**Hand-over after the customer visit: twin-motor FPV aeroplane**

The customer moulds foam and plastic parts and has a small press and lathe shop. They want a complete product of their own: a fixed-wing model aeroplane of the 1.2 m span class, with two motors, flown through a nose camera. Their buyers are hobby pilots who carry a second camera or a sensor. Plan for 6,000 a year.

What it must do:
- Take off at no more than 2.5 kg, including 0.6 kg of payload.
- Break down by hand, without tools, into pieces no longer than 700 mm. Owners shouldn't have to join control linkages or cables one by one.
- Run on the owner's six-cell 22.2 V, 4000 mAh pack: 138 x 48 x 44 mm, 600 g, XT60 plug. Full power is about 1,100 W.
- Take a 19 mm micro camera, with no propeller in its view.
- Reach 30 m/s, and stand full control throw at that speed with everything still attached.
- Survive a 5 g pull-up.
- Fly at 13 m/s fully loaded, since it is thrown by hand.
- Land on its belly on grass in dry weather. The battery must stay put at 10 g forwards.

Some owners will add wheels or floats. Some will want slower landings later and will pay for that upgrade themselves.

The target is 180 euros ex works, without battery, camera and radio gear. Bought motors and electronics will take much of that, so there is little left for handwork.

Two limits of their foam line: it doesn't fill anything thinner than 3 mm, and the grade it runs weighs 150 g a litre. They know that is heavy for a flying model and want to hear what it costs them.

## Design

**Getting 1.2 m into a 700 mm bag**

A one-piece wing is 1,200 mm long and a one-piece fuselage over 1,000, so neither fits the bag. I split the wing at the pod and the fuselage behind it. Each wing is then about 563 mm long over its locking stud, the pod 566, the boom 400, and the tailplane 525 wide. The longest loose piece is the 600 mm main spar.

Behind the pod I could carry on in foam. A solid foam tail 60 mm thick over the 244 mm of open boom would be 0.69 litres, or 103 g at this line's density. The whole carbon tube, 22 mm outside and 21 inside, weighs 20 g, so I take the tube.

The motors sit on the wings at 215 mm from the middle. Their 203 mm propellers turn about 170 mm behind the lens, so the view is clear, and the inner blade tips pass some 45 mm from the pod.

Throwing it by hand sets the wing area. At 2.5 kg, with 28 dm² and a lift coefficient of 1.2, it stalls at √(2 x 24.5 / (1.225 x 0.28 x 1.2)) = 10.9 m/s.

**Foam at 150 g a litre**

A wooden frame under film would be lighter. At a guessed six hours each, 6,000 a year means 36,000 hours of handwork, and 180 euros doesn't pay for that. Moulded foam comes out of the tool with its servo pockets, cable channels and hatch seats, and it forgives a belly landing.

The density has to be fought with shape. The pod is hollowed to walls of about 8 mm. The wing is open underneath and has pockets that leave 5 mm of skin, and a glued foam cover closes it. Trailing edges are 3 mm thick because the line fills nothing thinner. For the same reason a hinge moulded into the foam would be too stiff, so ailerons and elevator hang on glass-fibre tape: one strip on top and one folded into the vee below, stuck together in the gap.

Foam carries no concentrated load well, so carbon does. In a 5 g pull-up at 2.5 kg the lift is 123 N. The panel outside the pod has 44% of the area, so it lifts 54 N, centred 245 mm out from the root: 13 N m. The main spar, a 12 x 10 mm tube, has a section modulus of 88 mm³ and sees 150 MPa, where common carbon tube bears roughly 600 in bending. It slides into a 14 mm sleeve that runs on to 480 mm from the middle as the outer wing's spar. A second tube, 8 x 6 mm, lies 93 mm behind and stops the wing from twisting on the first.

**Joints that connect themselves**

Each wing slides along its spars until a keyed plug on its root rib meets the socket in the pod. A nylon fork, pushed down by hand inside the cabin, drops over a stud on the rib, behind its washer, and draws the wing home. The boom plugs in at both ends in the same way. A sprung pin locks it in the pod, and a spring button holds the tail on it.

For steering, a hinged rudder would need either its rod undone or a tall fin left on the tailplane. I make the whole fin turn instead. Its 4 mm carbon pin drops into a socket, two hooks catch under the socket's head, and a peg ahead of the pin enters a slotted servo arm. Nothing has to be connected. At full throw and 30 m/s the fin carries about 551 Pa x 0.025 m² x 0.7 = 10 N. That load acts 78 mm above the socket, so the pin sees 0.78 N m and 124 MPa. The load's lever to the pivot is about 10 mm, so turning the fin takes 0.1 N m. The slotted arm gears the servo down 1.9 times at full throw, where it is weakest, and a 0.2 N m servo gives 0.39 there.

The elevator loads the boom more. At full throw the tailplane gives about 551 Pa x 0.076 m² x 0.7 = 29 N, some 380 mm behind the pod's collar. That is 11 N m, or 62 MPa in the tube.

Ailerons and elevator share one servo type, horn, clevis and rod, with 15 mm arms at both ends. With a hinge coefficient of 0.2, full throw at 30 m/s takes about 0.14 N m on an aileron and 0.16 on the elevator, against 0.2 rated and 0.3 at stall.

**Power and cooling**

The bought motors are 2216 outrunners of 750 rpm/V with 8 x 5.5 inch propellers, direct on the shaft. Each draws 21 A from a full pack: 2 x 21 x 25.2 V = 1,058 W. At 16,000 rpm the propeller's pitch speed is 37 m/s. The propellers turn opposite ways, and the left motor has a left-hand shaft so that both nuts tighten in running.

Each controller sits in the nacelle's keel over two cooling slots. It has a 30 A rating and a 25 A limit. I fit no fuse in the motor leads, since a blown fuse means a crash; pulling the XT60 cuts everything. A hub board makes 5 V at 5 A, of which at most 4.2 A is used, and passes the signals to wings and tail. The battery leads run along the cabin's sides and leave the tray free.

**Pod, battery and hatches**

The battery lies on a 3 mm plywood tray whose tongue reaches into the nose without loading it. A plywood stop stands at its front end. At 10 g the pack pushes with 60 N, about 8 mm above the tray. The stop's two 12 mm tenons then see 13 MPa in bending, or 23 MPa if the pack tips and presses on the stop's upper edge, 14 mm up. Straps and hook-and-loop tape hold the pack down.

The front hatch holds the rear one shut, so one latch serves both: two legs under the handle clip over the main spar. I rate the clip at 26 N. I estimate the air's pull at 12 to 14 N at 30 m/s.

**Making and mending it**

At 6,000 a year moulds pay for the foam and for the fittings: ABS for ribs, sockets and tail mount, glass-filled nylon for nacelles, horns and propellers. The motor plates, two per aeroplane, are stamped. Tray, stop and deck are flat and stay laser-cut. The boom's lock pin, the fin's socket and the propeller nuts are turned.

The loom is laid into each open wing before rib and cover are glued on. The wing servos go in afterwards and have plugs under push-in lids, so they can be reached for repair. Most of the pod's fittings go into the lower tub, then its top is glued on, and the hub board is screwed down through the hatch. Nose, fin, tail and wings come off by hand and can be sold as spares.

Flaps are moulded panels that stay shut by friction. Their servo pockets stay empty, which keeps two servos out of the price. A plate in the belly has eight screw holes for wheels or floats.

**Against the brief**

- Span class: met, 1,200 mm.
- Pieces under 700 mm, no tools, no linkages or cables to join one by one: met, longest 600 mm. Only the battery's plug is joined by hand, and the nose's if the nose was taken off.
- Take-off mass: missed. I estimate 2.63 kg before payload and 3.23 with it. Foam of 35 g a litre would bring the same pieces to about 1.68 kg, or 2.28 loaded. So their own grade costs 0.95 kg, and pod and wings must change to the lighter one, once it is settled that their line can run it and fill 3 mm edges with it. The tail's 1.2 litres stay heavy for balance, which adds 0.14 kg and makes about 2.42 loaded, close enough to the limit to need weighing. The lighter foam is softer, so the wing's 5 g test must be made in it.
- Pack and power: met, 1,058 W from a full pack.
- Camera and clear view: met.
- 30 m/s: to be tested. The pitch speed leaves a margin, and the control and clip figures above hold at 30 m/s, not at full throw beyond it.
- 5 g pull-up: to be tested. At 3.23 kg the spar sees about 195 MPa; the foam beyond the sleeve isn't proven.
- Flying at 13 m/s loaded: to be tested. At 3.23 kg I get 12.4 m/s, which is thin. The lighter pod and wings must mend that: at 2.42 kg it would be 10.7.
- Belly landing: missed with fixed propellers, and to be tested with folding ones, the battery stop too, since a payload behind the pack may add its own push. With 0.6 kg pressing on the pack the tenons would see up to 47 MPa, which 3 mm plywood may not bear, so the payload needs a stop of its own on the tray, a removable one, since the pack slides in through that space. The blade tips reach 20 mm below the belly, so owners must land with the motors off and may still break a blade. The propellers must become folding ones that the controllers brake, so that a blade swings back from the ground; their hinges need a test above 16,000 rpm and will cost more. They turn only 55 mm ahead of the wing, so longer nacelles must carry them forward, or a folded blade strikes the leading edge when its motor starts.
- Wheels or floats: fixing provided, load to be tested.
- Slower landings: prepared, to be tested; the flaps swing to 45 degrees once servos, linkages and leads are fitted. With all six servos stalled the 5 V load would be 6.2 A, more than the hub board's 5 A. The flap kit must therefore bring its own 5 V supply of 3 A for its two servos, which draw 2 A when stalled; that supply isn't in the model yet.
- 180 euros: not costed. Moulded foam, shared linkage parts and the missing flap servos serve it, but bought parts, mouldings, moulds and handwork must be priced before release, with the folding propellers.

Balance is the other weak spot. With the battery at its stop I estimate station 328 mm, against a mark at 325. With 0.6 kg at station 235 it moves to about 311. Lighter foam throughout would move it further forward, and a battery slid back to correct that would take the payload's space. So the tail must keep the present grade: the foam of pod and wings is centred near the mark, and lightening that alone leaves the empty balance about where it is. The payload then pulls it to about 305, and the longer nacelles a little further, so it must be checked on the scales, empty and loaded.

The boom's torque from the fin, 10 N x 104 mm = 1 N m, passes through the shells of its plugs. I want that tested early.

**Still too heavy, with blades in the grass**

The model that follows is still all in foam of 150 g a litre, has fixed propellers on short nacelles, and lacks the payload's stop. The foam, the balance, that stop, the folding propellers with their longer nacelles, and the pricing hold up its release.

design.py (build123d, millimetres) builds the pieces and their assembly, and ends with product, the parts list, where each made piece names the folder of its shop programs. Its other words: bodies: what moves as one, the first standing still; joins: how the copies of a body hold; joints: a tree, each at 0 in the pose drawn; stops: copies that meet at the end of a range; loops: pins that close a linkage; springs: their two ends; cables: drawn only; order: each copy with the way it comes from, and how far; show: about six seconds of the product at work; limbs: a latch, tab or flap that bends as part of its piece; yearly: how many are made in a year; spec: the ratings, loads, sizes and flows of such a product; drives: what moves each axis; tools: tool points with their payload; balances: it walks, flies, swims or balances. Part 1 of 3:

FILE: design.py
"""Twin-motor FPV aeroplane of moulded foam, 1.2 m span: pod, plug-in wings, carbon boom, tailplane and all-moving fin.

x runs along the left wing, y aft from the nose tip, z up from the belly. Airframe pieces are built about that datum,
fittings that repeat about their own.
"""
import math
from functools import cache

from build123d import *


DRAFT, PIN_DRAFT = 1, 0.6  # mouldings: walls, and ribs and bores
FOAM_DRAFT = 2
GAP = 0.2  # glue line, and play between mouldings
SQUEEZE = 0.3  # on each side of what is pushed into foam
EDGE = 3  # trailing edges: the thinnest foam that fills
SKIN = 1.2  # how deep plastic saddles are let into the foam
PROUD = 0.4  # and how far they stand above it

# Pod sections: station, half width, crown, widest line, chine (x, z), runner's edge, belly, rake of the section
POD = [
    (0, 39, 75, 56, 38, 32, 37, 27, 0.42),
    (8, 49, 86, 58, 45, 22, 40, 13, 0.58),
    (45, 57, 100, 64, 52, 17, 43, 6, 0.24),
    (85, 62, 112, 72, 54, 14, 44, 4, 0),
    (130, 65, 124, 76, 56, 12, 46, 3, 0),
    (180, 67, 133, 80, 57, 11, 47, 2, 0),
    (230, 68, 139, 83, 58, 10, 47, 1, 0),
    (280, 68, 141, 83, 57, 11, 46, 2, 0),
    (330, 67, 140, 82, 55, 14, 44, 5, 0),
    (380, 63, 136, 81, 50, 18, 40, 10, 0),
    (430, 57, 129, 78, 43, 23, 33, 15, 0),
    (480, 48, 120, 76, 34, 31, 25, 24, 0),
    (525, 36, 108, 76, 24, 44, 16, 38, 0),
    (562, 20, 93, 76, 14, 62, 9, 58, 0),
]
SHOULDER = 3.4  # fullness of the pod's back: 2 would be an ellipse
NOSE_END, POD_END = 85, POD[-1][0]
SEAM_AT_NOSE = 72
SHELL_PEGS = [(side * x, y) for side in (1, -1) for x, y in ((55, 135), (42, 446), (36, 490))]
CHIN = [(-10, 70), (16, 70), (19, 52, 30), (25, 33, 25), (42, 20, 40), (85, 9, 200), (190, 5, 400), (275, 5, 300), (360, 10, 300), (440, 15), (440, -10), (-10, -10)]
BAY = [(39, -12), (33, 66, 10)]  # half the camera bay, which runs on as the channel between the belly's runners
SIDE_RECESS, SIDE_HOLE = [(54, 48), (112, 48), (112, 67), (54, 67)], (58, 52)
CAMERA_Z, CAMERA_FACE, CAMERA_W = 48, 9, 19  # 19 mm micro camera
AERIAL_Y = 78
NOSE_PEG_X, MAGNET_X, BULKHEAD = 50, 38, 14
CABIN, FLOOR, TRAY_Z, DECK_Z, PLY = 45, 20, 32.5, 42, 3  # half the hatch's opening, and the levels of floor, tray and deck
POD_WALL, WING_WALL = 8, 5
SKID_Y, SKID_H = (128, 398), 1  # a rubbing strip stands on each runner
ROOT_LIP_Y, ROOT_LIP = 250, 3  # the lip round each wing's socket
FACET = [(478, 28, 121.6, 44, 106), (500, 21, 114.4, 38.5, 100.6), (525, 16.5, 107.2, 31.5, 97), (545, 12.5, 100.2, 24.5, 93), (564, 9, 91.8, 16.5, 87.4)]  # a flat on each shoulder of the pod's tail: station, and x, z of its two edges
STRAP_Y, STRAP_W = (118, 162, 206, 250), 20  # two straps in four pairs of slots: the battery's place sets the balance
TRAY_Y, TONGUE_HALF, STOP_Y, STOP_H, STOP_TENONS = (32.5, 291), 26, 36, 14, (24, 12)  # the tray's tongue reaches into the nose and carries the battery's stop; tenons' spacing and width
PAD = (40, 240, 1.5)  # hook and loop under battery and payload
BELLY_Y, BELLY_Z, BELLY_HALF = (198, 278), 7, 36
BELLY_HOLES = [(side * 32.5, 208 + 20 * k) for side in (1, -1) for k in range(4)]

# Hatches
HATCH_SEAM = [(80, 96), (174, 96, 12), (197, 111, 20), (290, 117, 600), (391, 108), (450, 108), (450, 160), (80, 160)]
HATCH_FRONT = [(0, 101, 300), (80, 110)]
HATCH_SPLIT = [(80, 309), (38, 309, 7), (27, 350, 8)]
HATCH_REAR = [(80, 391), (46, 391, 4), (40, 424, 8), (0, 428, 200)]
HATCH_STEP, TONGUE_Z, TONGUE = 124, 100, 28
HANDLE_Y, HANDLE_Z, HANDLE_GRIP = (267, 312), 139.5, 21
LEG_W, LEG_T, LEG_BARB, HANDLE_PLATE = 13, 2.6, 0.8, (21, 28)

# Wing: a flat-chorded panel. Sections are (share of chord, ordinate as a share of the depth)
HALF_SPAN, TIP_X, ROOT_LE, ROOT_TE = 600, 576, 217, 517  # the edges' stations on the centre line
LE_SWEEP, TE_SWEEP, INCIDENCE, CHORD_Z = 4.1, 8, 1.1, 84
WING_TOP = [(0.0125, 0.019), (0.04, 0.035), (0.1, 0.056), (0.2, 0.075), (0.32, 0.082), (0.5, 0.076), (0.7, 0.053), (0.85, 0.029), (1, 0)]
WING_BOTTOM = [(0.0125, 0.015), (0.04, 0.026), (0.1, 0.037), (0.2, 0.043), (0.32, 0.042), (0.5, 0.034), (0.7, 0.02), (0.85, 0.009), (1, 0)]
WING_TIP = [(582, 260, 421, 166), (588, 263, 403, 143), (593, 268, 384, 110), (597, 279, 362, 70), (HALF_SPAN, 302, 334, 18)]  # x, edges, depth
SOCKET_X, SOCKET_END, RIB = 52, 416, 2  # floor and rear end of the wing's socket in the pod
ROOT_X = SOCKET_X + 2 * RIB + GAP
RIB_OUTLINE = [(236, 77), (262, 73), (300, 72), (412, 75), (412, 95), (360, 102), (300, 104), (262, 100), (236, 92)]
SPARS = [(292, 87, 12, 600), (385, 85, 8, 480)]  # station, height, diameter, length
SLEEVE_START, SLEEVE_L, SPAR_STOP_L, SPAR_PLAY = ROOT_X - RIB, (426, 186), 10, 0.5  # the main sleeve runs on past the aileron's horn, and carries the outer wing in bending and twist; a ring in it stops the spar
PLUG_Y, PLUG_Z, PLUG_EARS = 347, 86.5, 22
STUD_Y, CATCH_Y, CATCH_Z, CATCH_X, CATCH_T, CATCH_LIFT = 256, 270, 86, 40.5, 2.5, 9
COVER_Z, DUCT_Y, LIGHT_X, LIGHT_Y = 80, 308, 556, 283
POCKETS = [(62, 185, 240, 280), (245, 300, 240, 280), (306, 548, 240, 280), (186, 244, 319, 375), (420, 568, 317, 380)]  # in wing and cover alike
WING_POCKETS, COVER_POCKETS = [(250, 333, 319, 410), (62, 190, 395, 430)], [(250, 333, 319, 410), (62, 124, 322, 370), (147, 244, 393, 430)]
LIDS = {"servo": (342, 414, 314, 356), "flap": (133, 180, 322, 368), "bay": (97, 140, 376, 413)}  # over aileron servo, flap servo's pocket and receiver bay
BALANCE = (115, 325)
TIP_PANEL = [(579, 346), (590, 342), (588, 368), (579, 370)]
AILERON_X, AILERON_HINGE, AILERON_Z, SURFACE_GAP = (254, 556), 452, 90.5, 3  # the hinge line's station on the centre line
FLAP_X, FLAP_HINGE, FLAP_CHORD, FLAP_T, FLAP_DOWN = (77, 244), 450, 52, 3.8, 45
TAPE_W, TAPE_T, THROW = 9, 0.25, 20
TAPE_LEG, FLAP_TAPE_W, TAPE_SEAT = 8, 20, 0.4  # how far the lower tape reaches down the vee; the flap's tape, and how deep it lies
LIGHT_Z, LIGHT_H = 83, 4
LIGHT_LINE = [(545, 255.7), (584, 258.5, 14), (597.5, 270, 20), (600.3, 300, 60), (600.3, 321)]

# Nacelle, motor and propeller
MOTOR_X, MOTOR_Z, FIREWALL, CROSS_T = 215, 81, 215, 2
CROSS_HOLES = [(sx * 15, sz * 9) for sx in (1, -1) for sz in (1, -1)]
MOTOR_HOLES = [(9.5, 0), (0, 8), (-9.5, 0), (0, -8)]  # the 16 x 19 cross of a 2216 motor
SADDLE = [(25, 222), (25, 256, 20), (22, 280, 20), (15, 300, 3)]
SADDLE_SCREWS = [(MOTOR_X + side * 15.5, 279) for side in (1, -1)]
SADDLE_JOINT = 86
PROP_D, PROP_PITCH, HUB_D, HUB_H, HUB_BORE, PROP_SEAT, SHAFT_D = 203, 140, 13.6, 9, 5.1, 31, 5
BLADE = [(5, 8, 4.2), (12, 12, 3.8), (22, 17, 3.2), (35, 19, 2.7), (50, 18.5, 2.3), (66, 16, 1.9), (82, 13, 1.6), (92, 10.5, 1.4), (98, 8.5, 1.2), (PROP_D / 2, 5.5, 1.1)]  # radius, width, depth
NUT_D, NUT_L, NUT_BORE, NUT_THREAD, TOMMY_Z = 11, 15, 9.5, 7.5, 12

# Linkages: one horn, clevis and rod serve ailerons and elevator
HORN_X, ELEVATOR_HORN_X, HORN_R, ARM_R, SERVO_LEAD = 405, -15, 15, 15, 66
HORN_SEAT, PLATE_SEAT, HORN_FOOT = -1.5, -10.5, 16  # from the hinge line: the two seats' levels and the peg's station
HORN_PEG = 4.4  # half the peg's length
ROD_D, ROD_STEP, CLEVIS_L, ROD_IN = 1.4, 2.8, 24, 7
PIVOT_D, PIVOT_BORE = 2.5, 2.6  # the plain shoulder of the clevis screw, and its holes in horn and clevis
SERVO_L, SERVO_W, SERVO_H, SERVO_SHAFT, SERVO_LUG, SERVO_ARM, SERVO_SCREWS = 23, 12, 22, 6, 16, 29.5, 28  # 13 g micro servo
WING_SERVO_Z = COVER_Z + SERVO_W / 2

# Boom and tail
BOOM_D, BOOM_WALL, BOOM_Z, BOOM_Y = 22, 0.5, 76, (456, 856)
LOCK_Y, BUTTON_Y, LOCK_D, LOCK_LIFT = 518, 833, 5, 3.5
PLUG_NOSE, PLUG_L, PLUG_KEY = 5, 17, (3, 4)  # each boom plug's cone, its length, and its key in a notch of the tube
JACK_NOSE, JACK_WAIST, JACK_FLANGE, JACK_WALL = (12, 8, 8), (16, 12), 2, 2.4  # the jack's shell in the plug, and its waist in a wall between two flanges
BOOM_BORE, COLLAR_T, SOCKET_WALL, SOCKET_FLANGES = BOOM_D + GAP, 4, 2, (500, 536)
SOCKET_WEB = [(10, 455), (34, 455, 4), (28, 490), (26, 525), (16, 554), (10, 554)]  # a level web on each side spreads the tail's load over the foam
LOCK_SEAT, LOCK_COLLAR, LOCK_COLLAR_D, LOCK_ROOF, LOCK_TOP, LOCK_STEM = 89, 1.5, 8, 106, 109, 3
STAB_Z, STAB_LE, STAB_TE, STAB_SWEEP, STAB_DEPTH = 80, 873, 1040, 8.3, 7.3
STAB_TIP = [(244, None, 1), (251, 912, 0.93), (257, 917, 0.75), (261, 925, 0.45), (262.5, 935, 0.15)]  # x, leading edge, share of the depth
TAIL_FOIL = [(0.012, 0.33), (0.045, 0.6), (0.12, 0.85), (0.25, 1), (0.45, 1), (0.65, 0.86), (0.85, 0.44), (1, 0)]
ELEVATOR_HALF, ELEVATOR_Y, ELEVATOR_Z = 207, 981, 85.5
STAB_STRIP, ELEVATOR_STRIP = (948, 440), (1012, 380)  # station and length of the 1 x 6 carbon strips
MOUNT = [(810, 13.4, 13.4, 13.4, 2), (838, 15, 14.5, 14, 2.1), (866, 17, 16.5, 14, 2.4), (895, 18, 18, 14.5, 3), (930, 17, 18, 15, 3), (955, 16, 18, 13, 3), (974, 10, 14, 8, 2.5)]  # station, half width, up, down, fullness
FLANGE = [(14, 879), (39, 908, 8), (18, 944, 10), (13, 968, 4)]
EAR_SCREWS = [(side * 15.5, 817) for side in (1, -1)]
WAIST_SCREWS = [(side * 13.2, 867) for side in (1, -1)]
FLANGE_SCREWS = [(side * 28.5, 912) for side in (1, -1)]
TAIL_SERVO_Z, RUDDER_SERVO_Y = 67, 893
FIN_PIVOT, FIN_PEG, FIN_ROOT, FIN_TOP, FIN_PIN_D, PEG_D = 960, 869, 106, 284, 4, 3
FIN = [(FIN_ROOT - 4, 858, 1036, 9.3), (FIN_TOP - 5, 981, 1089, 4)]  # height, edges, half depth
FIN_CAP = [(FIN_TOP - 2, 985, 1090, 3.2), (FIN_TOP, 992, 1089, 1)]
FIN_HEEL = [(976, FIN_ROOT), (1042, 122)]
FIN_SHOE = [(850, FIN_ROOT), (975, FIN_ROOT), (973, 127, 12), (953, 127, 9), (946, 121, 4), (908, 121, 6), (850, 111)]
FIN_BUTTON, FIN_BUTTON_D = (FIN_PIVOT, 115.5), 14
FIN_PIN, PEG_PIN = (85, 130), (93.8, 18)  # foot and length; the pin runs on up the fin as its spar, and the peg passes right through the servo's arm
BUSH_FOOT, BUSH_HEAD, BUSH_TOP = 72, 97.5, 102
UPPER_BOSS, LOWER_BOSS = (84, 94), 79  # the fin's socket is borne in both shells of the tail mount, 22 apart

# Electrics
BOARD, BOARD_T, BOARD_R, BOARD_Y, BOARD_HOLES, SPACER = (56, 60), 1.6, 3, 372, (48, 52), 6
# Places and turns of the board's plugs; no two are alike
BOARD_PLUGS = {"battery": (-10, -25, 0), "receiver": (0, 17, 0), "left wing": (23, 13, 90), "right wing": (-23, 12, -90), "tail": (0, 25, 0), "video": (12, -25, 0)}
BATTERY = (48, 138, 44)
BATTERY_Y, BATTERY_Z = STOP_Y + PLY + BATTERY[1] / 2, TRAY_Z + PLY + PAD[2]
LEAD_SOCKET, LEAD_PLUG, LEAD_IN = (10, 4, 16), (7.8, 2.7, 13), 8  # servo and nose leads: the two bodies, and how far they overlap


# ---------------------------------------------------------------- drafted features

def tan(degrees):
    return math.tan(math.radians(degrees))


def spot(axis, u, v, w):
    """The point w along the axis; u and v are the other two coordinates in their order."""
    return Vector({"x": (w, u, v), "y": (u, w, v), "z": (u, v, w)}[axis])


def rect(u0, u1, v0, v1):
    return [(u0, v0), (u1, v0), (u1, v1), (u0, v1)]


def both(half, middle=0):
    """A symmetric outline from its one side."""
    return [(middle + p[0], *p[1:]) for p in half] + [(middle - p[0], *p[1:]) for p in reversed(half) if p[0]]


def contour(axis, corners, at, r=0, inset=0):
    """A closed outline across the axis. Corners are rounded by r, or by their own third value."""
    flat = [Vector(p[0], p[1]) for p in corners]
    sense = math.copysign(1, sum(a.cross(b).Z for a, b in zip(flat, flat[1:] + flat[:1])))
    bends, place = [], lambda q: spot(axis, q.X, q.Y, at)
    for k, p in enumerate(flat):
        a, b = (p - flat[k - 1]).normalized(), (flat[(k + 1) % len(flat)] - p).normalized()
        turn = math.atan2(a.cross(b).Z, a.dot(b))
        left, way = Vector(-a.Y - b.Y, a.X + b.X).normalized() / math.cos(turn / 2), math.copysign(1, turn)
        p += left * (sense * inset)
        if radius := corners[k][2] if len(corners[k]) > 2 else r:
            radius = max(radius - inset * sense * way, 0.2)
            centre, half = p + left * (radius * way), abs(math.degrees(turn)) / 2
            plane = Plane(place(centre), x_dir=place(centre) - place(p), z_dir=spot(axis, a.X, a.Y, 0).cross(spot(axis, b.X, b.Y, 0)))
            arc = Edge.make_circle(radius, plane, 180 - half, 180 + half)
            bends.append((arc @ 0, [arc], arc @ 1))
        else:
            bends.append((place(p), [], place(p)))
    return Wire([edge for (_, arc, end), (start, *_) in zip(bends, bends[1:] + bends[:1]) for edge in (*arc, Edge.make_line(end, start))])


def prism(axis, corners, start, end, draft=DRAFT, r=0, grow=0):
    """An outline extruded from start to end, narrowing by the draft as it goes."""
    foot = contour(axis, corners, start, r, -grow)
    if not draft:
        return Solid.extrude(Face(foot), spot(axis, 0, 0, end - start))
    return Solid.make_loft([foot, contour(axis, corners, end, r, abs(end - start) * tan(draft) - grow)], ruled=True)


def post(axis, centre, d, start, end, draft=0):
    """A round pin or hole of diameter d at start, narrowing by the draft."""
    plane, length = Plane(spot(axis, *centre, start), z_dir=spot(axis, 0, 0, end - start)), abs(end - start)
    return Solid.make_cone(d / 2, d / 2 - length * tan(draft), length, plane) if draft else Solid.make_cylinder(d / 2, length, plane)


def web(corners, half, r=0, draft=DRAFT):
    """A side outline, drafted both ways from the plane x = 0."""
    return prism("x", corners, 0, half, draft, r) + prism("x", corners, 0, -half, draft, r)


def cut(*tools):
    """Takes each solid, or list of solids, from the part that is being built."""
    for tool in tools:
        add(tool, mode=Mode.SUBTRACT)


def splined(tool):
    """The same solid with spline faces, whose small corners meet a long loft cleanly."""
    return tool.transform_geometry(Matrix())


def keep(tool):
    add(tool, mode=Mode.INTERSECT)


def pair(shape):
    return [shape, shape.mirror(Plane.YZ)]


def between(table, at, column=1):
    """A table's value, read between its rows."""
    a, b = next(((a, b) for a, b in zip(table, table[1:]) if at <= b[0]), table[-2:])
    return a[column] + (b[column] - a[column]) * (at - a[0]) / (b[0] - a[0])


def full(angle, power):
    """A point of the unit superellipse."""
    c, s = math.cos(math.radians(angle)), math.sin(math.radians(angle))
    size = (abs(c) ** power + abs(s) ** power) ** (-1 / power)
    return c * size, s * size


# ---------------------------------------------------------------- skins

def pod_section(y, half, crown, mid, chine_x, chine_z, runner, belly, rake):
    at = lambda x, z: Vector(x, y + rake * (crown - z), z)
    side = [(half - (half - chine_x) * t ** 1.6, mid - (mid - chine_z) * t) for t in (1, 0.75, 0.5, 0.25)]
    back = [(half * c, mid + (crown - mid) * s) for c, s in (full(a, SHOULDER) for a in range(0, 90, 15))]
    points = [at(*p) for p in both(side + back + [(0, crown)])]
    under = [points[-1], at(-runner, belly), at(runner, belly), points[0]]
    return Wire([Edge.make_spline(points, parameters=list(range(len(points)))), *(Edge.make_line(a, b) for a, b in zip(under, under[1:]))])


@cache
def pod_skin():
    """The pod from the nose's bevel to the boom collar."""
    return Solid.make_loft([pod_section(*row) for row in POD[1:]])


@cache
def pod_room():
    """The pod's inside, one wall under its skin."""
    w = POD_WALL
    return Solid.make_loft([pod_section(y, half - w, crown - w, mid, chine_x - w, chine_z + 0.6 * w, runner - w / 2, belly + w, 0) for y, half, crown, mid, chine_x, chine_z, runner, belly, _ in POD[3:]])


def aerofoil(place, le, te, depth, top, bottom, grow):
    """A section with a blunt trailing edge, grown outward; place(station, ordinate) sets it in space."""
    side = lambda table, way: [Vector(le + s * (te - le), way * (t * depth + EDGE / 2 * s ** 0.8)) for s, t in table]
    line = side(top, 1)[::-1] + [Vector(le, 0)] + side(bottom, -1)
    ways = [(line[min(k + 1, len(line) - 1)] - line[max(k - 1, 0)]).normalized() for k in range(len(line))]
    points = [place(p.X + w.Y * grow, p.Y - w.X * grow) for p, w in zip(line, ways)]
    steps = [-s ** 0.6 for s, _ in top[::-1]] + [0] + [s ** 0.6 for s, _ in bottom]
    return Wire([Edge.make_spline(points, parameters=steps), Edge.make_line(points[-1], points[0])])


def wing_le(x):
    return ROOT_LE + x * tan(LE_SWEEP)


def wing_te(x):
    return ROOT_TE - x * tan(TE_SWEEP)


def chord_z(y):
    return CHORD_Z - (y - ROOT_LE) * tan(INCIDENCE)


def wing_bottom(x, y):
    chord = wing_te(x) - wing_le(x)
    s = (y - wing_le(x)) / chord
    return chord_z(y) - between(WING_BOTTOM, s) * chord - EDGE / 2 * s ** 0.8


def wing_section(x, le=None, te=None, depth=None, grow=0):
    le, te = le or wing_le(x), te or wing_te(x)
    return aerofoil(lambda y, up: Vector(x, y, chord_z(y) + up), le, te, depth or te - le, WING_TOP, WING_BOTTOM, grow)


@cache
def wing_skin(grow=0, start=30, end=TIP_X):
    return Solid.make_loft([wing_section(x, grow=grow) for x in (start, end)], ruled=True)


def wing_tip():
    return Solid.make_loft([wing_section(TIP_X), *(wing_section(*row) for row in WING_TIP)])


def stab_section(x, le=None, share=1, grow=0):
    return aerofoil(lambda y, up: Vector(x, y, STAB_Z + up), le or STAB_LE + abs(x) * tan(STAB_SWEEP), STAB_TE, STAB_DEPTH * share, TAIL_FOIL, TAIL_FOIL, grow)


@cache
def stab_skin(grow=0, half=STAB_TIP[0][0]):
    return Solid.make_loft([stab_section(x, grow=grow) for x in (-half, 0, half)], ruled=True)


def fin_section(z, le, te, depth, grow=0):
    return aerofoil(lambda y, out: Vector(out, y, z), le, te, depth, TAIL_FOIL, TAIL_FOIL, grow)


@cache
def fin_skin(grow=0):
    return Solid.make_loft([fin_section(*row, grow) for row in FIN], ruled=True)


SEAM = [(20, SEAM_AT_NOSE), (NOSE_END + BULKHEAD, SEAM_AT_NOSE), (ROOT_LE, CHORD_Z), (SOCKET_END + 4, chord_z(SOCKET_END + 4)), (SOCKET_END + 16, BOOM_Z), (620, BOOM_Z)]


def below_seam():
    """All under the joint of tub and pod top, which climbs to the leading edge, follows the wing's chord and ends on the boom's axis."""
    return prism("x", SEAM + [(620, -60), (20, -60)], -130, 130, 0)



@cache
def chin():
    """The camera bay and the channel that runs from it along the belly."""
    return prism("x", CHIN, -50, 50, 0) & prism("y", both(BAY), -8, 438, 0.4)


def side_recesses():
    """A shallow bay for an aerial on each flank, across the nose's joint."""
    return pair(prism("x", SIDE_RECESS, 50, 70, -3) - prism("z", [(40, 40), (54, 40), (61.2, 120), (40, 120)], 30, 80, 0))


def side_holes():
    return pair(post("x", SIDE_HOLE, 6, 62, 26, DRAFT))


def hatch_zone(plan, grow=0):
    return prism("x", HATCH_SEAM, -90, 90, 0) & prism("z", both(plan), 90, 150, 0, grow=grow)


def nose_keys():
    """The sockets for the nose's pegs and magnets, half in the tub and half in the pod top."""
    return [post("y", (side * x, SEAM_AT_NOSE), d, NOSE_END - 1, NOSE_END + deep, draft) for side in (1, -1) for x, d, deep, draft in ((NOSE_PEG_X, 12.2, 10, 3), (MAGNET_X, 6.1, 3, 0))]


def wing_sockets(grow=0):
    return pair(wing_skin(2 * GAP + grow, SOCKET_X, 80) & prism("z", rect(40, 90, 200, SOCKET_END + 2 * GAP + grow), 50, 120, 0))


def root_windows(start, end):
    """Openings behind the pod plates, for the catch, the spar collars and the connector."""
    return [tool for y0, y1 in ((246, 303), (316, 394)) for tool in pair(prism("z", rect(CABIN - 8, SOCKET_X + 3, y0, y1), start, end, FOAM_DRAFT))]


def socket_bed():
    """Room for the boom socket, its webs and its two keying flanges. Foam lies all along it."""
    tube = post("y", (0, BOOM_Z), BOOM_BORE + 2 * SOCKET_WALL + GAP, BOOM_Y[0] - 24, POD_END + 2)
    webs = pair(prism("z", SOCKET_WEB, BOOM_Z - 1.1, BOOM_Z + 1.1, 0, grow=GAP))
    return [tube, *webs, *(post("y", (0, BOOM_Z), 36.4, y - 1.2, y + 1.2) for y in SOCKET_FLANGES)]


def root_lips():
    flank = [(between(POD, y) + ROOT_LIP - 0.5, y) for y in (ROOT_LIP_Y, 280, 330, 380, SOCKET_END - 1)]
    return pair(wing_skin(2 * GAP + ROOT_LIP, SOCKET_X + 1, 80) & prism("z", [(SOCKET_X + 2, ROOT_LIP_Y), *flank, (SOCKET_X + 2, SOCKET_END - 1)], 50, 120, 0))


def skids():
    """Both runners, lowered by the strips' height; the channel parts them."""
    edge = [(between(POD, y, 6) - 0.6, y) for y in (SKID_Y[0], 180, 230, 280, 330, 380, SKID_Y[1])]
    return pod_skin().moved(Pos(0, 0, -SKID_H)) & prism("z", both(edge), -5, 14.5, 0)


def facets():
    section = lambda y, x0, z0, x1, z1: contour("y", [(2 * x0 - x1, 2 * z0 - z1), (2 * x1 - x0, 2 * z1 - z0), (2 * x1 - x0, 2 * z0 - z1 + 5)], y)
    return pair(Solid.make_loft([section(*row) for row in FACET]))


def tub_hollows():
    """What the core forms in the tub."""
    front, (peg_x, peg_y), side = NOSE_END + BULKHEAD, SHELL_PEGS[0], SOCKET_X - 3.5
    cabin = [(40, front), (66, front + 5), (66, peg_y - 8), (peg_x - 8, peg_y - 8), (peg_x - 8, peg_y + 8), (66, peg_y + 8), (66, ROOT_LE - 3), (side, ROOT_LE - 1), (side, 300)]
    return [
        (prism("z", both(cabin), 90, FLOOR, FOAM_DRAFT) & pod_room()) - pair(prism("z", rect(28, 37, front - 2, 284), FLOOR - 1, TRAY_Z, FOAM_DRAFT)),  # the tray lies on two rails
        prism("z", both([(side - 0.3, 285), (side - 0.3, 380), (35, 438)]), 90, DECK_Z, FOAM_DRAFT),
        prism("z", both([(36, 290), (36, 352, 30), (27, 426, 6)]), DECK_Z + 1, FLOOR + 1, FOAM_DRAFT),
        prism("z", rect(-30, 30, NOSE_END - 6, front + 6), 90, TRAY_Z, FOAM_DRAFT / 2),
        prism("z", rect(-26, 26, front + 7, 286), FLOOR + 0.5, FLOOR - 5.5, FOAM_DRAFT, 3),
        *root_windows(90, 76),
        *socket_bed(),
        *nose_keys(),
        *(post("z", at, 8.4, between(SEAM, at[1]) + 2, between(SEAM, at[1]) - 6.5, 3) for at in SHELL_PEGS),
    ]


@cache
def make_pod_tub():
    with BuildPart() as tub:
        add(pod_skin())
        add([skids(), *root_lips()])
        keep(below_seam() & prism("y", rect(-99, 99, -20, 150), NOSE_END, POD_END + 5, 0))
        cut(chin(), *side_recesses(), *wing_sockets(), *tub_hollows())
        cut(prism("z", rect(-BELLY_HALF, BELLY_HALF, *BELLY_Y), BELLY_Z + 2, -2, -FOAM_DRAFT, 2, GAP))
        cut(*(post("z", at, 5.6, BELLY_Z + 1, BELLY_Z + 8, FOAM_DRAFT) for at in BELLY_HOLES))
    return tub.part


def top_hollows():
    """What the core forms in the pod top: the room under each tongue, and a way to the rear vent on each side of the boom socket's bed."""
    return [
        prism("z", rect(-30, 30, NOSE_END - 6, 118), 60, TONGUE_Z + GAP, FOAM_DRAFT),
        prism("z", both([(33, 410), (30, 446, 6)]), 70, TONGUE_Z + 8 + GAP, FOAM_DRAFT),
        *pair(prism("z", rect(6, 20, 438, 485), 70, TONGUE_Z + 7, FOAM_DRAFT, 3)),
        *root_windows(70, 100),
        *socket_bed(),
        *nose_keys(),
    ]


def hatch_opening():
    return prism("z", both([(CABIN - 4, 112, 6), (CABIN + 1, 160, 100), (CABIN + 1, 350, 100), (37, 420, 6)]), 60, 125, FOAM_DRAFT / 2)


FRONT_VENT = Pos(0, 51, 101) * Rot(17.5, 0, 0)
REAR_VENT = Pos(0, 474, 119.6) * Rot(-12, 0, 0) * Rot(0, 0, 180)
VENT = both([(15.5, -16, 2), (17.5, 16, 2)])


def vent_seat(place):
    """The recess for a vent's rim, and the air passage under it."""
    return [prism("z", VENT, 0, 8, -15, grow=GAP).moved(place), post("z", (0, place.position.Y), 22, place.position.Z + 8, place.position.Z - 22, FOAM_DRAFT)]


def chimney_hole():
    return post("z", (0, LOCK_Y), 13.2, BOOM_Z, 114, FOAM_DRAFT / 2)


@cache
def make_pod_top():
    with BuildPart() as top:
        add(pod_skin())
        add(root_lips())
        cut(*facets())
        keep(prism("y", rect(-99, 99, 40, 150), NOSE_END, POD_END + 5, 0) - below_seam())
        add([post("z", at, 8, between(SEAM, at[1]) + 2, between(SEAM, at[1]) - 6, 3) for at in SHELL_PEGS])
        cut(hatch_zone(HATCH_FRONT + HATCH_REAR, GAP), hatch_opening(), *wing_sockets(), *top_hollows(), *vent_seat(REAR_VENT), chimney_hole())
    return top.part


NOSE_ROOF = [(32, 83), (NOSE_END + 1, 98)]  # station and height of the room's roof


def nose_room():
    return Solid.make_loft([contour("y", rect(-31.5, 31.5, 34, NOSE_ROOF[1][1]), NOSE_ROOF[1][0], 6), contour("y", rect(-30.5, 30.5, 36, NOSE_ROOF[0][1]), NOSE_ROOF[0][0], 5)], ruled=True)


def battery_recess():
    """Room for the tray's tongue."""
    return prism("y", rect(-TONGUE_HALF - 2.5, TONGUE_HALF + 2.5, TRAY_Z - 1.5, 60), NOSE_END + 1, TRAY_Y[0] - 0.3, FOAM_DRAFT / 2, 1.5)


def nose_openings():
    """The pocket that grips the camera, its grooves for ears and screws, and the air inlet on each side."""
    grip = CAMERA_W / 2 - SQUEEZE + 0.2
    inlets = pair(prism("y", rect(20.5, 29.8, 40, 61), 10, 34, 0.5, 3.5))
    return [prism("y", rect(-grip, grip, CAMERA_Z - grip, CAMERA_Z + grip), 0, 34, 0.5, 2), prism("y", rect(-14.5, 14.5, CAMERA_Z - 5, CAMERA_Z + 5), 0, 34, 0.5, 1), *inlets]


def aerial_holes():
    """One aerial hole, and a moulded mark for another on each side."""
    marks = [prism("z", rect(x - 1.8, x + 1.8, 77, 90), 108.5, 116, -FOAM_DRAFT, 1.5) for x in (19.5, -19.5)]
    return [post("z", (0, AERIAL_Y), 4.5, 116, 88, 0.5), *marks]


@cache
def make_nose():
    with BuildPart() as nose:
        add(pod_skin())
        keep(prism("y", rect(-99, 99, -20, 150), -10, NOSE_END, 0))
        add(Solid.make_loft([pod_section(*row) for row in POD[:2]], ruled=True))
        cut(chin(), *side_recesses())
        add(prism("y", rect(-20, 20, 27, 69), 36, CAMERA_FACE, 3, 8))
        add([post("y", (side * NOSE_PEG_X, SEAM_AT_NOSE), 12, NOSE_END - 1, NOSE_END + 9, 3) for side in (1, -1)])
        cut(nose_room(), battery_recess(), *nose_openings(), *side_holes(), *vent_seat(FRONT_VENT), *aerial_holes())
        cut(*(post("y", (side * MAGNET_X, SEAM_AT_NOSE), 6.1, NOSE_END + 1, NOSE_END - 3) for side in (1, -1)))
    return nose.part


def under_crown(plan):
    return prism("z", both(plan), 84, 140, FOAM_DRAFT) & pod_skin().moved(Pos(0, 0, -POD_WALL))


def hatch_room():
    """Headroom over the battery, and on both sides of the handle."""
    return under_crown([(36, 122), (39, 160), (39, 303), (15, 303), (15, 273)])


def handle_slot():
    y = SPARS[0][0]
    x, reach = LEG_W / 2 + 0.6, SPARS[0][2] / 2 + LEG_T + 1.2
    return prism("z", rect(-x, x, y - reach, y + reach), HANDLE_Z + 1, 105, 0.5, 0.5)


@cache
def make_front_hatch():
    with BuildPart() as hatch:
        add(pod_skin())
        keep(hatch_zone(HATCH_FRONT + HATCH_SPLIT, -GAP))
        add(prism("z", both([(TONGUE, 92, 5), (TONGUE, 113.5), (CABIN - 5.5, 113.5, 3), (CABIN - 2, 150, 3)]), TONGUE_Z, 91, FOAM_DRAFT))
        add(pair(prism("z", rect(CABIN - 10, CABIN - 0.7, 165, 235), 118, 100, FOAM_DRAFT, 3)))
        cut(prism("z", rect(-45, 45, 332, 360), HATCH_STEP, 100, -FOAM_DRAFT), hatch_room())
        cut(prism("z", rect(-7, 7, *HANDLE_Y), HANDLE_Z, 148, -FOAM_DRAFT, 2.5, GAP), handle_slot())
        x, y = (size / 2 for size in HANDLE_PLATE)
        cut(prism("z", rect(-x, x, SPARS[0][0] - y, SPARS[0][0] + y), HANDLE_Z - HANDLE_GRIP + 2, 105, -FOAM_DRAFT, 2, GAP))
    return hatch.part


def rear_hatch_rooms():
    return [under_crown([(38, 364), (38, 388), (24, 394), (24, 416)]), prism("z", rect(-28, 28, 338, 370), 95, HATCH_STEP - 6, FOAM_DRAFT, 3)]


@cache
def make_rear_hatch():
    with BuildPart() as hatch:
        add(pod_skin())
        keep(hatch_zone(HATCH_SPLIT[::-1] + HATCH_REAR, -GAP))
        add(prism("z", rect(-34, 34, 333, 360), HATCH_STEP - GAP, 106, FOAM_DRAFT, 3))
        add(prism("z", both([(TONGUE + 4, 396, 4), (TONGUE + 3, 419, 3), (TONGUE - 3, 438, 5)]), TONGUE_Z + 8, TONGUE_Z, FOAM_DRAFT))
        cut(*rear_hatch_rooms())
    return hatch.part



def aileron_y(x):
    return AILERON_HINGE - x * tan(TE_SWEEP)


def flap_y(x):
    return FLAP_HINGE - x * tan(TE_SWEEP)


def along_hinge(profile, x0, x1, station, z):
    """A side profile, given from the hinge line, swept along it."""
    return Solid.make_loft([contour("x", [(station(x) + dy, z + dz) for dy, dz in profile], x) for x in (x0, x1)], ruled=True)


VEE = [(7.5, -21), (0.4, -1)]  # one face of the vee under a hinge


def behind_hinge(way):
    """All behind one face of a hinge: a flat groove for the tape above, a vee below. way: -1 the fixed face, 1 the moving one."""
    face = [*VEE, (VEE[1][0], 0), (TAPE_W / 2 + 0.4, 0), (TAPE_W / 2 + 3, 9)]
    return [(way * dy, dz) for dy, dz in face] + [(110, 9), (110, -21)]


def horn_seats(x, y, z):
    """The recesses for a horn and its backing plate, and the slot for its peg: all three squeeze the foam once the plate is screwed down on the peg."""
    y, grip = y + HORN_FOOT, HORN_PEG - SQUEEZE
    return [
        prism("z", rect(x - 5.5, x + 5.5, y - 9, y + 9), z + HORN_SEAT + SQUEEZE, z + 8, -FOAM_DRAFT, grow=GAP),
        prism("z", rect(x - 5.5, x + 5.5, y - 6, y + 6), z + PLATE_SEAT - SQUEEZE, z - 20, -FOAM_DRAFT, grow=GAP),
        prism("z", rect(x - 2.1, x + 2.1, y - grip, y + grip), z + PLATE_SEAT - 1, z + 1, -DRAFT),
    ]


def root_trim():
    """All inboard of the wing's root, which follows the pod behind the socket."""
    flank = [(between(POD, y) + 1, y) for y in (SOCKET_END, 430, 455, 480, 525)]
    return prism("z", [(0, 200), (ROOT_X, 200), (ROOT_X, SOCKET_END), *flank, (0, 525)], 50, 120, 0)


def cover_plan(r=3):
    front, rear = lambda x: wing_le(x) + 22, lambda x: aileron_y(x) - 14
    return [(40, front(40)), (573, front(573), r), (573, rear(573), r), (40, rear(40))]


def saddle_plan():
    return both(SADDLE, MOTOR_X)


def flap_plan():
    x0, x1 = FLAP_X
    return [(x0, flap_y(x0)), (x1, flap_y(x1)), (x1, flap_y(x1) + FLAP_CHORD), (x0, flap_y(x0) + FLAP_CHORD)]


def flap_plane(lift=0):
    """The plane of the flap's flat back, which lies on the floor of its recess."""
    x0, x1 = FLAP_X
    corner = lambda x, dy: Vector(x, flap_y(x) + dy, wing_bottom(x, flap_y(x) + dy) + FLAP_T + lift)
    a, b, c = corner(x0, 0), corner(x1, 0), corner(x0, FLAP_CHORD)
    return Plane(a, x_dir=b - a, z_dir=(b - a).cross(c - a))


def under(plane):
    return Solid.make_box(400, 200, 30, plane).moved(Pos(plane.from_local_coords((-100, -60, -30)) - plane.origin))


def flap_tape_seat():
    """The flap hinges on its lower face, on a tape that is let in flush across the slit."""
    x0, x1, half = FLAP_X[0] + 1.5, FLAP_X[1] - 1.5, FLAP_TAPE_W / 2 + 0.4
    plan = [(x0, flap_y(x0) - half), (x1, flap_y(x1) - half), (x1, flap_y(x1) + half), (x0, flap_y(x0) + half)]
    return prism("z", plan, 90, 60, 0) & under(flap_plane(TAPE_SEAT - FLAP_T))


def wing_servo_place():
    """The left aileron servo lies on the cover, its shaft pointing outboard."""
    x = HORN_X - ROD_STEP - SERVO_ARM
    return Location(Plane((x, aileron_y(HORN_X) - SERVO_LEAD, WING_SERVO_Z), x_dir=(0, 0, -1), z_dir=(1, 0, 0)))


def servo_pocket(x, y):
    """Room for a servo lying flat, its foot at x and its shaft at station y."""
    y0, y1, lug = y - SERVO_SHAFT - 0.6, y - SERVO_SHAFT + SERVO_L + 0.6, x + SERVO_LUG
    plan = [(x - 4, y0), (lug - 0.7, y0), (lug - 0.7, y0 - 5), (lug + 2.7, y0 - 5), (lug + 2.7, y0), (x + 35, y0), (x + 35, y1), (lug + 2.7, y1), (lug + 2.7, y1 + 5), (lug - 0.7, y1 + 5), (lug - 0.7, y1), (x - 4, y1)]
    return prism("z", plan, COVER_Z - 1, COVER_Z + SERVO_W + GAP, DRAFT)


def sleeve_channel(spar, length):
    y, z, d, _ = spar
    r = d / 2 + 1.1
    return prism("x", [(y - r - 0.3, COVER_Z - 2), (y + r + 0.3, COVER_Z - 2), (y + r, z + r, r - 0.1), (y - r, z + r, r - 0.1)], 40, SLEEVE_START + length + SPAR_PLAY, 0)


def pockets(plans, lift):
    """Rooms between the cover's level and the skin, which is moved in by a wall."""
    start, end = (COVER_Z - 1, 110) if lift < 0 else (COVER_Z + 1, 60)
    inside = wing_skin().moved(Pos(0, 0, lift)) & prism("z", cover_plan(0), start, end, FOAM_DRAFT, grow=-5)
    return [inside & prism("z", rect(*plan), start, end, FOAM_DRAFT) for plan in plans]


SERVO_LEAD_X, SERVO_LEAD_Y, SERVO_LEAD_Z = 357, aileron_y(HORN_X) - SERVO_LEAD - 3, 85  # the mouth of the socket for the aileron servo's plug, under its lid


def wing_hollows():
    """The pockets and cable channels that the underside cover hides."""
    servo, low = wing_servo_place().position, COVER_Z - 1
    duct = [(70, 330), (96, DUCT_Y - 5), (LIGHT_X - 3, DUCT_Y - 2.5), (LIGHT_X - 3, LIGHT_Y), (LIGHT_X + 3, LIGHT_Y), (LIGHT_X + 3, DUCT_Y + 3), (331, DUCT_Y + 4), (331, servo.Y), (312, servo.Y), (312, DUCT_Y + 5), (106, DUCT_Y + 7), (78, 352)]
    return [
        *map(sleeve_channel, SPARS, SLEEVE_L),
        prism("z", rect(40, 86, PLUG_Y - 27, PLUG_Y + 27), low, PLUG_Z + 7.5, FOAM_DRAFT, 3),
        prism("z", duct, low, COVER_Z + 9, FOAM_DRAFT),
        servo_pocket(servo.X, servo.Y),
        servo_pocket(140, 340),  # room for a flap servo
        prism("z", rect(325, servo.X, SERVO_LEAD_Y - 8, SERVO_LEAD_Y + 9), low, SERVO_LEAD_Z + LEAD_SOCKET[1] / 2, FOAM_DRAFT),
        prism("z", rect(137, 143, DUCT_Y, 338), low, COVER_Z + 6, FOAM_DRAFT),  # ways for the leads of flap servo and wing bay
        prism("z", rect(74, 82, PLUG_Y + 20, 400), low, PLUG_Z + 7, FOAM_DRAFT),
        *pockets(POCKETS + WING_POCKETS, -WING_WALL),
    ]


def arm_slot():
    y = wing_servo_place().position.Y
    return prism("z", rect(HORN_X - 8, HORN_X + 3, y - 15, y + 13), 104, COVER_Z + 9, FOAM_DRAFT, 4)


def light_band(inner, outer):
    """The strip along the tip's edge between two offsets of the light's line."""
    plan = LIGHT_LINE + [(560, 321), (545, 300)]
    ring = prism("z", plan, 60, 100, 0, grow=outer) - prism("z", plan, 55, 105, 0, grow=inner)
    return ring & prism("z", [(LIGHT_LINE[0][0] + 2.5, 240), (620, 240), (620, 318), (580, 318), (LIGHT_LINE[0][0] + 2.5, 280)], 50, 110, 0)


@cache
def make_left_wing():
    with BuildPart() as wing:
        add([wing_skin(), wing_tip()])
        cut(root_trim(), along_hinge(behind_hinge(-1), AILERON_X[0] - SURFACE_GAP / 2, AILERON_X[1] + SURFACE_GAP / 2, aileron_y, AILERON_Z))
        cut(prism("z", saddle_plan(), 60, 110, 0, grow=GAP) - wing_skin(-SKIN, MOTOR_X - 40, MOTOR_X + 40))
        cut(splined(prism("z", cover_plan(), COVER_Z, 60, -FOAM_DRAFT)), prism("z", rect(MOTOR_X - 13, MOTOR_X + 13, 225, 270), COVER_Z, 60, -FOAM_DRAFT))
        cut(prism("z", flap_plan(), 90, 60, 0, grow=1) & under(flap_plane()), flap_tape_seat())
        cut(splined(prism("z", TIP_PANEL, 81, 60, -FOAM_DRAFT)) - wing_tip().moved(Pos(0, 0, 0.6)))
        cut(*wing_hollows(), splined(arm_slot()), light_band(-2, 4))
        cut(*(splined(post("z", at, 8.4, COVER_Z - 1, 106, FOAM_DRAFT)) for at in SADDLE_SCREWS))
        cut(post("y", (LIGHT_X, LIGHT_Z), 3.2, wing_le(LIGHT_X), LIGHT_Y + 1))
        y = wing_servo_place().position.Y
        cut(splined(Solid.make_cone(5.5, 2, 48, Plane((HORN_X, y + 6, 100.5), z_dir=(0, 1, -0.03)))))  # trough under the pushrod
    return wing.part


def cover_pockets():
    return pockets(POCKETS + COVER_POCKETS, WING_WALL)


def cover_groove():
    """Where the speed controller's leads dip under the main sleeve."""
    return prism("z", rect(MOTOR_X - 45, MOTOR_X + 9, 295, DUCT_Y + 6.5), COVER_Z + 1, COVER_Z - 4.2, FOAM_DRAFT, 2)


@cache
def make_left_wing_cover():
    """Closes the channels, and stops short of the nacelle's keel."""
    with BuildPart() as cover:
        add(wing_skin())
        keep(splined(prism("z", cover_plan(), COVER_Z, 60, FOAM_DRAFT / 2, grow=-GAP / 2)))
        cut(root_trim(), prism("z", saddle_plan(), COVER_Z + 1, 60, -FOAM_DRAFT / 2, grow=GAP))
        cut(splined(cover_groove()), *cover_pockets(), *(splined(prism("z", rect(*plan), 60, 90, 0, 4)) for plan in LIDS.values()))
        x, y = BALANCE
        add(prism("z", [(x, y - 7), (x + 4, y), (x, y + 7), (x - 4, y)], wing_bottom(x, y) + 1, wing_bottom(x, y) - 1.2, 15))
        for (x, *_), y in zip(LIDS.values(), (344, 335, 395)):  # a finger notch at each lid
            cut(prism("z", rect(x - 4, x + 1, y - 6, y + 6), wing_bottom(x, y) - 1, wing_bottom(x, y) + 1.5, FOAM_DRAFT))
    return cover.part


def lid(name):
    """A flush plug of foam that squeezes into the cover."""
    with BuildPart() as plug:
        add(wing_skin())
        keep(splined(prism("z", rect(*LIDS[name]), COVER_Z, 60, 0, 4, SQUEEZE)))
    return plug.part


def make_left_servo_lid():
    return lid("servo")


def make_left_flap_lid():
    return lid("flap")


def make_left_bay_lid():
    return lid("bay")


@cache
def make_left_aileron():
    with BuildPart() as aileron:
        add(wing_skin())
        keep(along_hinge(behind_hinge(1), AILERON_X[0] + SURFACE_GAP / 2, AILERON_X[1] - SURFACE_GAP / 2, aileron_y, AILERON_Z))
        cut(*horn_seats(HORN_X, aileron_y(HORN_X), AILERON_Z))
    return aileron.part


@cache
def make_left_flap():
    with BuildPart() as flap:
        add(wing_skin())
        x0, x1 = FLAP_X
        nibs = [post("z", (x, flap_y(x) + FLAP_CHORD - 9), 6, 90, 60) for x in (x0 + 1.7, x1 - 1.7)]  # they squeeze into the recess and keep the flap shut
        keep(prism("z", flap_plan(), 90, 60, 0).fuse(*map(splined, nibs)) & under(flap_plane(-GAP)))
        cut(flap_tape_seat())
    return flap.part


def elevator_y(x):
    return ELEVATOR_Y

def strip_slot(y, length):
    """For a 1 x 6 carbon strip, glued in on edge from below."""
    return prism("z", rect(-length / 2 - 1, length / 2 + 1, y - 0.7, y + 0.7), STAB_Z + 1, 70, -DRAFT)


def stab_well():
    return prism("z", rect(-15, 15, 860, 941), STAB_Z + 12, STAB_Z - 12, DRAFT, 3)


@cache
def make_tailplane():
    with BuildPart() as stab:
        add([stab_skin(), *pair(Solid.make_loft([stab_section(*row) for row in STAB_TIP]))])
        cut(along_hinge(behind_hinge(-1), -ELEVATOR_HALF - SURFACE_GAP, ELEVATOR_HALF + SURFACE_GAP, elevator_y, ELEVATOR_Z))
        cut(stab_well(), strip_slot(*STAB_STRIP), post("z", (0, FIN_PIVOT), 11.6, 95, 70, DRAFT))
        cut(*(post("z", at, 8.4, 70, 95, DRAFT) for at in FLANGE_SCREWS))
    return stab.part


@cache
def make_elevator():
    with BuildPart() as elevator:
        add(stab_skin())
        keep(along_hinge(behind_hinge(1), -ELEVATOR_HALF, ELEVATOR_HALF, elevator_y, ELEVATOR_Z))
        cut(*horn_seats(ELEVATOR_HORN_X, ELEVATOR_Y, ELEVATOR_Z), strip_slot(*ELEVATOR_STRIP))
    return elevator.part


@cache
def make_fin():
    (y0, z0), (y1, z1) = FIN_HEEL
    with BuildPart() as fin:
        add([fin_skin(), Solid.make_loft([fin_section(*row) for row in FIN[1:] + FIN_CAP])])
        cut(prism("x", [(840, 90), (840, z0), (y0, z0), (2 * y1 - y0, 2 * z1 - z0), (2 * y1 - y0, 90)], -20, 20, 0))
        cut(prism("x", FIN_SHOE, -20, 20, 0, grow=GAP) - fin_skin(-SKIN))
        cut(prism("x", rect(840, 975.2, 90, FIN_ROOT + 2), -20, 20, 0))
        cut(prism("x", rect(FIN_PIVOT - 4.4, FIN_PIVOT + 4.4, 100, 119), -20, 20, 0), prism("x", rect(840, FIN_PEG + 3.6, 100, 114), -20, 20, 0))
        cut(splined(post("x", FIN_BUTTON, FIN_BUTTON_D + 4, -15, 15)), post("z", (0, FIN_PIVOT), FIN_PIN_D + 0.1, FIN_BUTTON[1], sum(FIN_PIN) + 0.5))
    return fin.part


# ---------------------------------------------------------------- pod fittings

CAMERA_SCREW_Y, LENS_D = 21, 14  # the camera's M2 side screws and its M12 lens


@cache
def make_camera_plate():
    with BuildPart() as plate:
        add(prism("y", rect(-18, 18, 30, 65), CAMERA_FACE, CAMERA_FACE - 2, DRAFT, 6))
        add(pair(prism("y", rect(CAMERA_W / 2, CAMERA_W / 2 + 2.2, CAMERA_Z - 4.5, CAMERA_Z + 4.5), CAMERA_FACE, CAMERA_SCREW_Y + 4, PIN_DRAFT, 0.6)))
        with BuildSketch(Plane.XZ.offset(-CAMERA_FACE)):
            with Locations((0, CAMERA_Z)):
                Circle(LENS_D / 2 + 0.7)
                SlotOverall(2 * LENS_D - 5, 2.2, rotation=90)
                SlotOverall(CAMERA_W - 0.4, 2.2)
        extrude(amount=2, mode=Mode.SUBTRACT)
        cut(post("x", (CAMERA_SCREW_Y, CAMERA_Z), 2.2, -15, 15))
    return plate.part


def vent_hood(inset, foot, ridge):
    return Solid.make_loft([contour("z", both([(13.5, -14), (15.5, 14)]), foot, 0, inset), contour("z", rect(-11, 11, -7, -3), ridge, 0, inset)], ruled=True)


def vent(louvres):
    """A rim with a hipped hood and seven louvres between two stations."""
    with BuildPart() as part:
        add([prism("z", VENT, 0, 1.5), vent_hood(0, 1.5, 6.5)])
        cut(vent_hood(1.6, 0, 5))
        cut(*(prism("z", rect(3 * k - 0.75, 3 * k + 0.75, *louvres), 8, 0, PIN_DRAFT) for k in range(-3, 4)))
    return part.part


VENT_EYE = (-6, 10)


@cache
def make_front_vent():
    """Its lug takes an aerial or a pitot tube."""
    with BuildPart() as part:
        add(vent((1, 9)))
        add((prism("x", [(-13.5, 1), (-1, 1), (-1.5, 15, 4.8), (-11.8, 15, 4.8)], -2, 2, 0) & prism("z", rect(-1.6, 1.6, -16, 2), 1, 16)) - vent_hood(1.6, 0, 5))
        cut(post("x", VENT_EYE, 4, -3, 3))
    return part.part


@cache
def make_rear_vent():
    return vent((-11.5, -7))


LEG_IN, LEG_TIE, TIE_T = SPARS[0][2] / 2 + 0.15, 6.5, 3  # from the spar's centre: the legs' inner faces, and the tie between them; the tie's thickness


@cache
def make_hatch_handle():
    """A grip on two legs: their teeth hold the retaining plate, and below their tie they clip over the main spar with 26 N, more than the air pulls at top speed."""
    y, z = SPARS[0][:2]
    plate, out, barb = HANDLE_Z - HANDLE_GRIP, LEG_IN + LEG_T, SPARS[0][2] / 2 - LEG_BARB
    teeth = [p for k in (2, 1, 0) for p in ((out, plate - 2.5 * k - 2.4), (out + 0.6, plate - 2.5 * k - 0.3), (out + 0.6, plate - 2.5 * k), (out, plate - 2.5 * k))]
    leg = [(LEG_IN, HANDLE_Z + 1), (LEG_IN, z - 0.8), (barb, z - 3.1), (barb, z - 3.8), (LEG_IN + 0.4, z - 8), (out - 0.2, z - 7.6), (out - 0.8, z - 3.6), (out, z - 1.2), *teeth, (out, HANDLE_Z + 1)]
    foot = HANDLE_Z + 2
    with BuildPart() as handle:
        add(web(rect(*HANDLE_Y, HANDLE_Z, foot), 7) & prism("z", rect(-6.9, 6.9, HANDLE_Y[0] + 0.2, HANDLE_Y[1] - 0.2), 130, 150, 0, 2.5))
        add(web([(270, foot - 1), (299, foot - 1), (309.5, 153, 1.5), (282, 153, 3)], 1.3))
        cut(prism("x", [(279, foot + 1), (295, foot + 1), (301, 149.5), (285, 149.5)], -2, 2, 0, 1))
        for way in (1, -1):
            add(web([(y + way * dy, height) for dy, height in leg], LEG_W / 2, draft=PIN_DRAFT))
        add(web(rect(y - LEG_IN - 1, y + LEG_IN + 1, z + LEG_TIE, z + LEG_TIE + TIE_T), LEG_W / 2, draft=PIN_DRAFT))
    return handle.part


@cache
def make_handle_plate():
    with BuildPart() as plate:
        with BuildSketch():
            RectangleRounded(*HANDLE_PLATE, 2)
            Rectangle(LEG_W + 2 * GAP, 2 * (LEG_IN + LEG_T) + 0.1, mode=Mode.SUBTRACT)
        extrude(amount=2)
    return plate.part


@cache
def make_belly_plate():
    """The hard point for wheels or floats."""
    with BuildPart() as plate:
        add(prism("z", rect(-BELLY_HALF, BELLY_HALF, *BELLY_Y), BELLY_Z + 2, BELLY_Z, DRAFT, 2))
        add([post("z", at, 5.2, BELLY_Z + 2, BELLY_Z + 7, DRAFT) for at in BELLY_HOLES])
        cut(*(post("z", at, 2.1, BELLY_Z - 1, BELLY_Z + 8, PIN_DRAFT) for at in BELLY_HOLES))
    return plate.part


STRAP_X = BATTERY[0] / 2 + 1.5
BOARD_SCREWS = [(sx * BOARD_HOLES[0] / 2, BOARD_Y + sy * BOARD_HOLES[1] / 2) for sx in (1, -1) for sy in (1, -1)]


@cache
def make_battery_tray():
    (front, back), (spacing, tenon) = TRAY_Y, STOP_TENONS
    with BuildPart() as tray:
        with BuildSketch():
            add(Face(contour("z", both([(TONGUE_HALF, front), (TONGUE_HALF, 100.5), (36, 100.5), (36, back)]), 0, 2)))
            with Locations([(side * STRAP_X, y) for side in (1, -1) for y in STRAP_Y]):
                SlotOverall(STRAP_W + 6, 4, rotation=90, mode=Mode.SUBTRACT)
            with Locations([(0, y + 22) for y in STRAP_Y]):
                SlotOverall(30, 16, mode=Mode.SUBTRACT)
            with Locations([(side * spacing / 2, STOP_Y + PLY / 2) for side in (1, -1)]):
                Rectangle(tenon + GAP / 2, PLY + GAP / 2, mode=Mode.SUBTRACT)
        extrude(amount=PLY)
    return tray.part


@cache
def make_battery_stop():
    """Stands in the tray on two tenons, and takes the pack's 60 N in a belly landing."""
    spacing, tenon = STOP_TENONS
    inner, outer = (spacing - tenon) / 2, (spacing + tenon) / 2
    with BuildPart() as stop:
        with BuildSketch():
            add(Face(contour("z", both([(inner, PLY), (inner, 0), (outer, 0), (outer, PLY), (outer + 3, PLY), (outer + 3, PLY + STOP_H, 4)]), 0)))
        extrude(amount=PLY)
    return stop.part


@cache
def make_deck():
    with BuildPart() as deck:
        with BuildSketch():
            add(Face(contour("z", both([(41, 303), (41, 352, 30), (31, 432)]), 0, 4)))
            with Locations(BOARD_SCREWS):
                Circle(1.6, mode=Mode.SUBTRACT)
            with Locations((0, BOARD_Y)):
                RectangleRounded(28, 36, 6, mode=Mode.SUBTRACT)
            with Locations((25, 320), (-25, 320)):
                SlotOverall(18, 6, rotation=90, mode=Mode.SUBTRACT)
        extrude(amount=PLY)
    return deck.part


# ---------------------------------------------------------------- wing release

CATCH_FACE, GUIDE_D, GUIDE_Z = CATCH_X + CATCH_T, 5.2, 10
WAVE_H, CATCH_WASHER = 0.6, (9, 3.2, 0.8)  # the wave washer's fitted height, which the spigot sets; the flat washer
PLUG_BODY, PLUG_LUG = (36, 12, 12), 6
PILOT = 1.9  # the mouth of a cored hole for a 2.2 tapping screw
PLUG_SCREWS = [(PLUG_Y + side * PLUG_EARS, PLUG_Z) for side in (1, -1)]


def root_holes(start, end, wider=GAP):
    """The connector's window, its screws' pilot holes, and the bores that are so much wider than the spars."""
    window = prism("x", rect(PLUG_Y - PLUG_BODY[0] / 2, PLUG_Y + PLUG_BODY[0] / 2, PLUG_Z - PLUG_BODY[1] / 2, PLUG_Z + PLUG_BODY[1] / 2), start, end, 0, 2, GAP)
    bores = [((y, z), d + wider + 0.15) for y, z, d, _ in SPARS] + [(at, PILOT) for at in PLUG_SCREWS]
    return [window, *(post("x", at, d, start, end, PIN_DRAFT) for at, d in bores)]


def rib_holes():
    """The rib slides onto the ends of the two sleeves, which locate it on the foam."""
    return root_holes(ROOT_X - RIB + PLUG_LUG + 0.5, ROOT_X - RIB - 0.5, 2 + GAP / 2)


@cache
def make_left_pod_plate():
    """The catch slides on two spigots; its screw is tightened on the lower one."""
    face = SOCKET_X + RIB
    with BuildPart() as plate:
        add(prism("x", RIB_OUTLINE, face, SOCKET_X, DRAFT, 4))
        add([post("x", (y, z), d + 4, SOCKET_X, SOCKET_X - 4, DRAFT) for y, z, d, _ in SPARS])
        add([post("x", at, 5, SOCKET_X, face - PLUG_LUG, DRAFT) for at in PLUG_SCREWS])
        add(post("x", (STUD_Y, CATCH_Z), 11.4, SOCKET_X, CATCH_FACE + GAP, DRAFT))
        add(post("x", (CATCH_Y, CATCH_Z), 7.6, SOCKET_X, CATCH_FACE, DRAFT))
        add([post("x", (CATCH_Y, z), GUIDE_D + GAP, SOCKET_X, CATCH_X - WAVE_H, PIN_DRAFT) for z in (CATCH_Z, CATCH_Z + GUIDE_Z)])
        cut(*root_holes(face - PLUG_LUG - 0.5, face + 0.5), post("x", (STUD_Y, CATCH_Z), 8, face + 1, CATCH_FACE, DRAFT))
        cut(*(post("x", (CATCH_Y, z), 2.45, CATCH_X - WAVE_H, face + 1, PIN_DRAFT) for z in (CATCH_Z, CATCH_Z + GUIDE_Z)))
        cut(*(post("x", (y, z), d + 1.6, face, face - 1, 45) for y, z, d, _ in SPARS))
    return plate.part


@cache
def make_left_root_rib():
    face = ROOT_X - RIB
    with BuildPart() as rib:
        add(prism("x", RIB_OUTLINE, ROOT_X, face, DRAFT, 4))
        add([post("x", at, 5, ROOT_X, face + PLUG_LUG, DRAFT) for at in PLUG_SCREWS])
        add(post("x", (STUD_Y, CATCH_Z), 5.1, face, CATCH_X - GAP, DRAFT))
        cut(*rib_holes(), post("x", (STUD_Y, CATCH_Z), 2.1, CATCH_X - 1, CATCH_X + 9, PIN_DRAFT))
    return rib.part
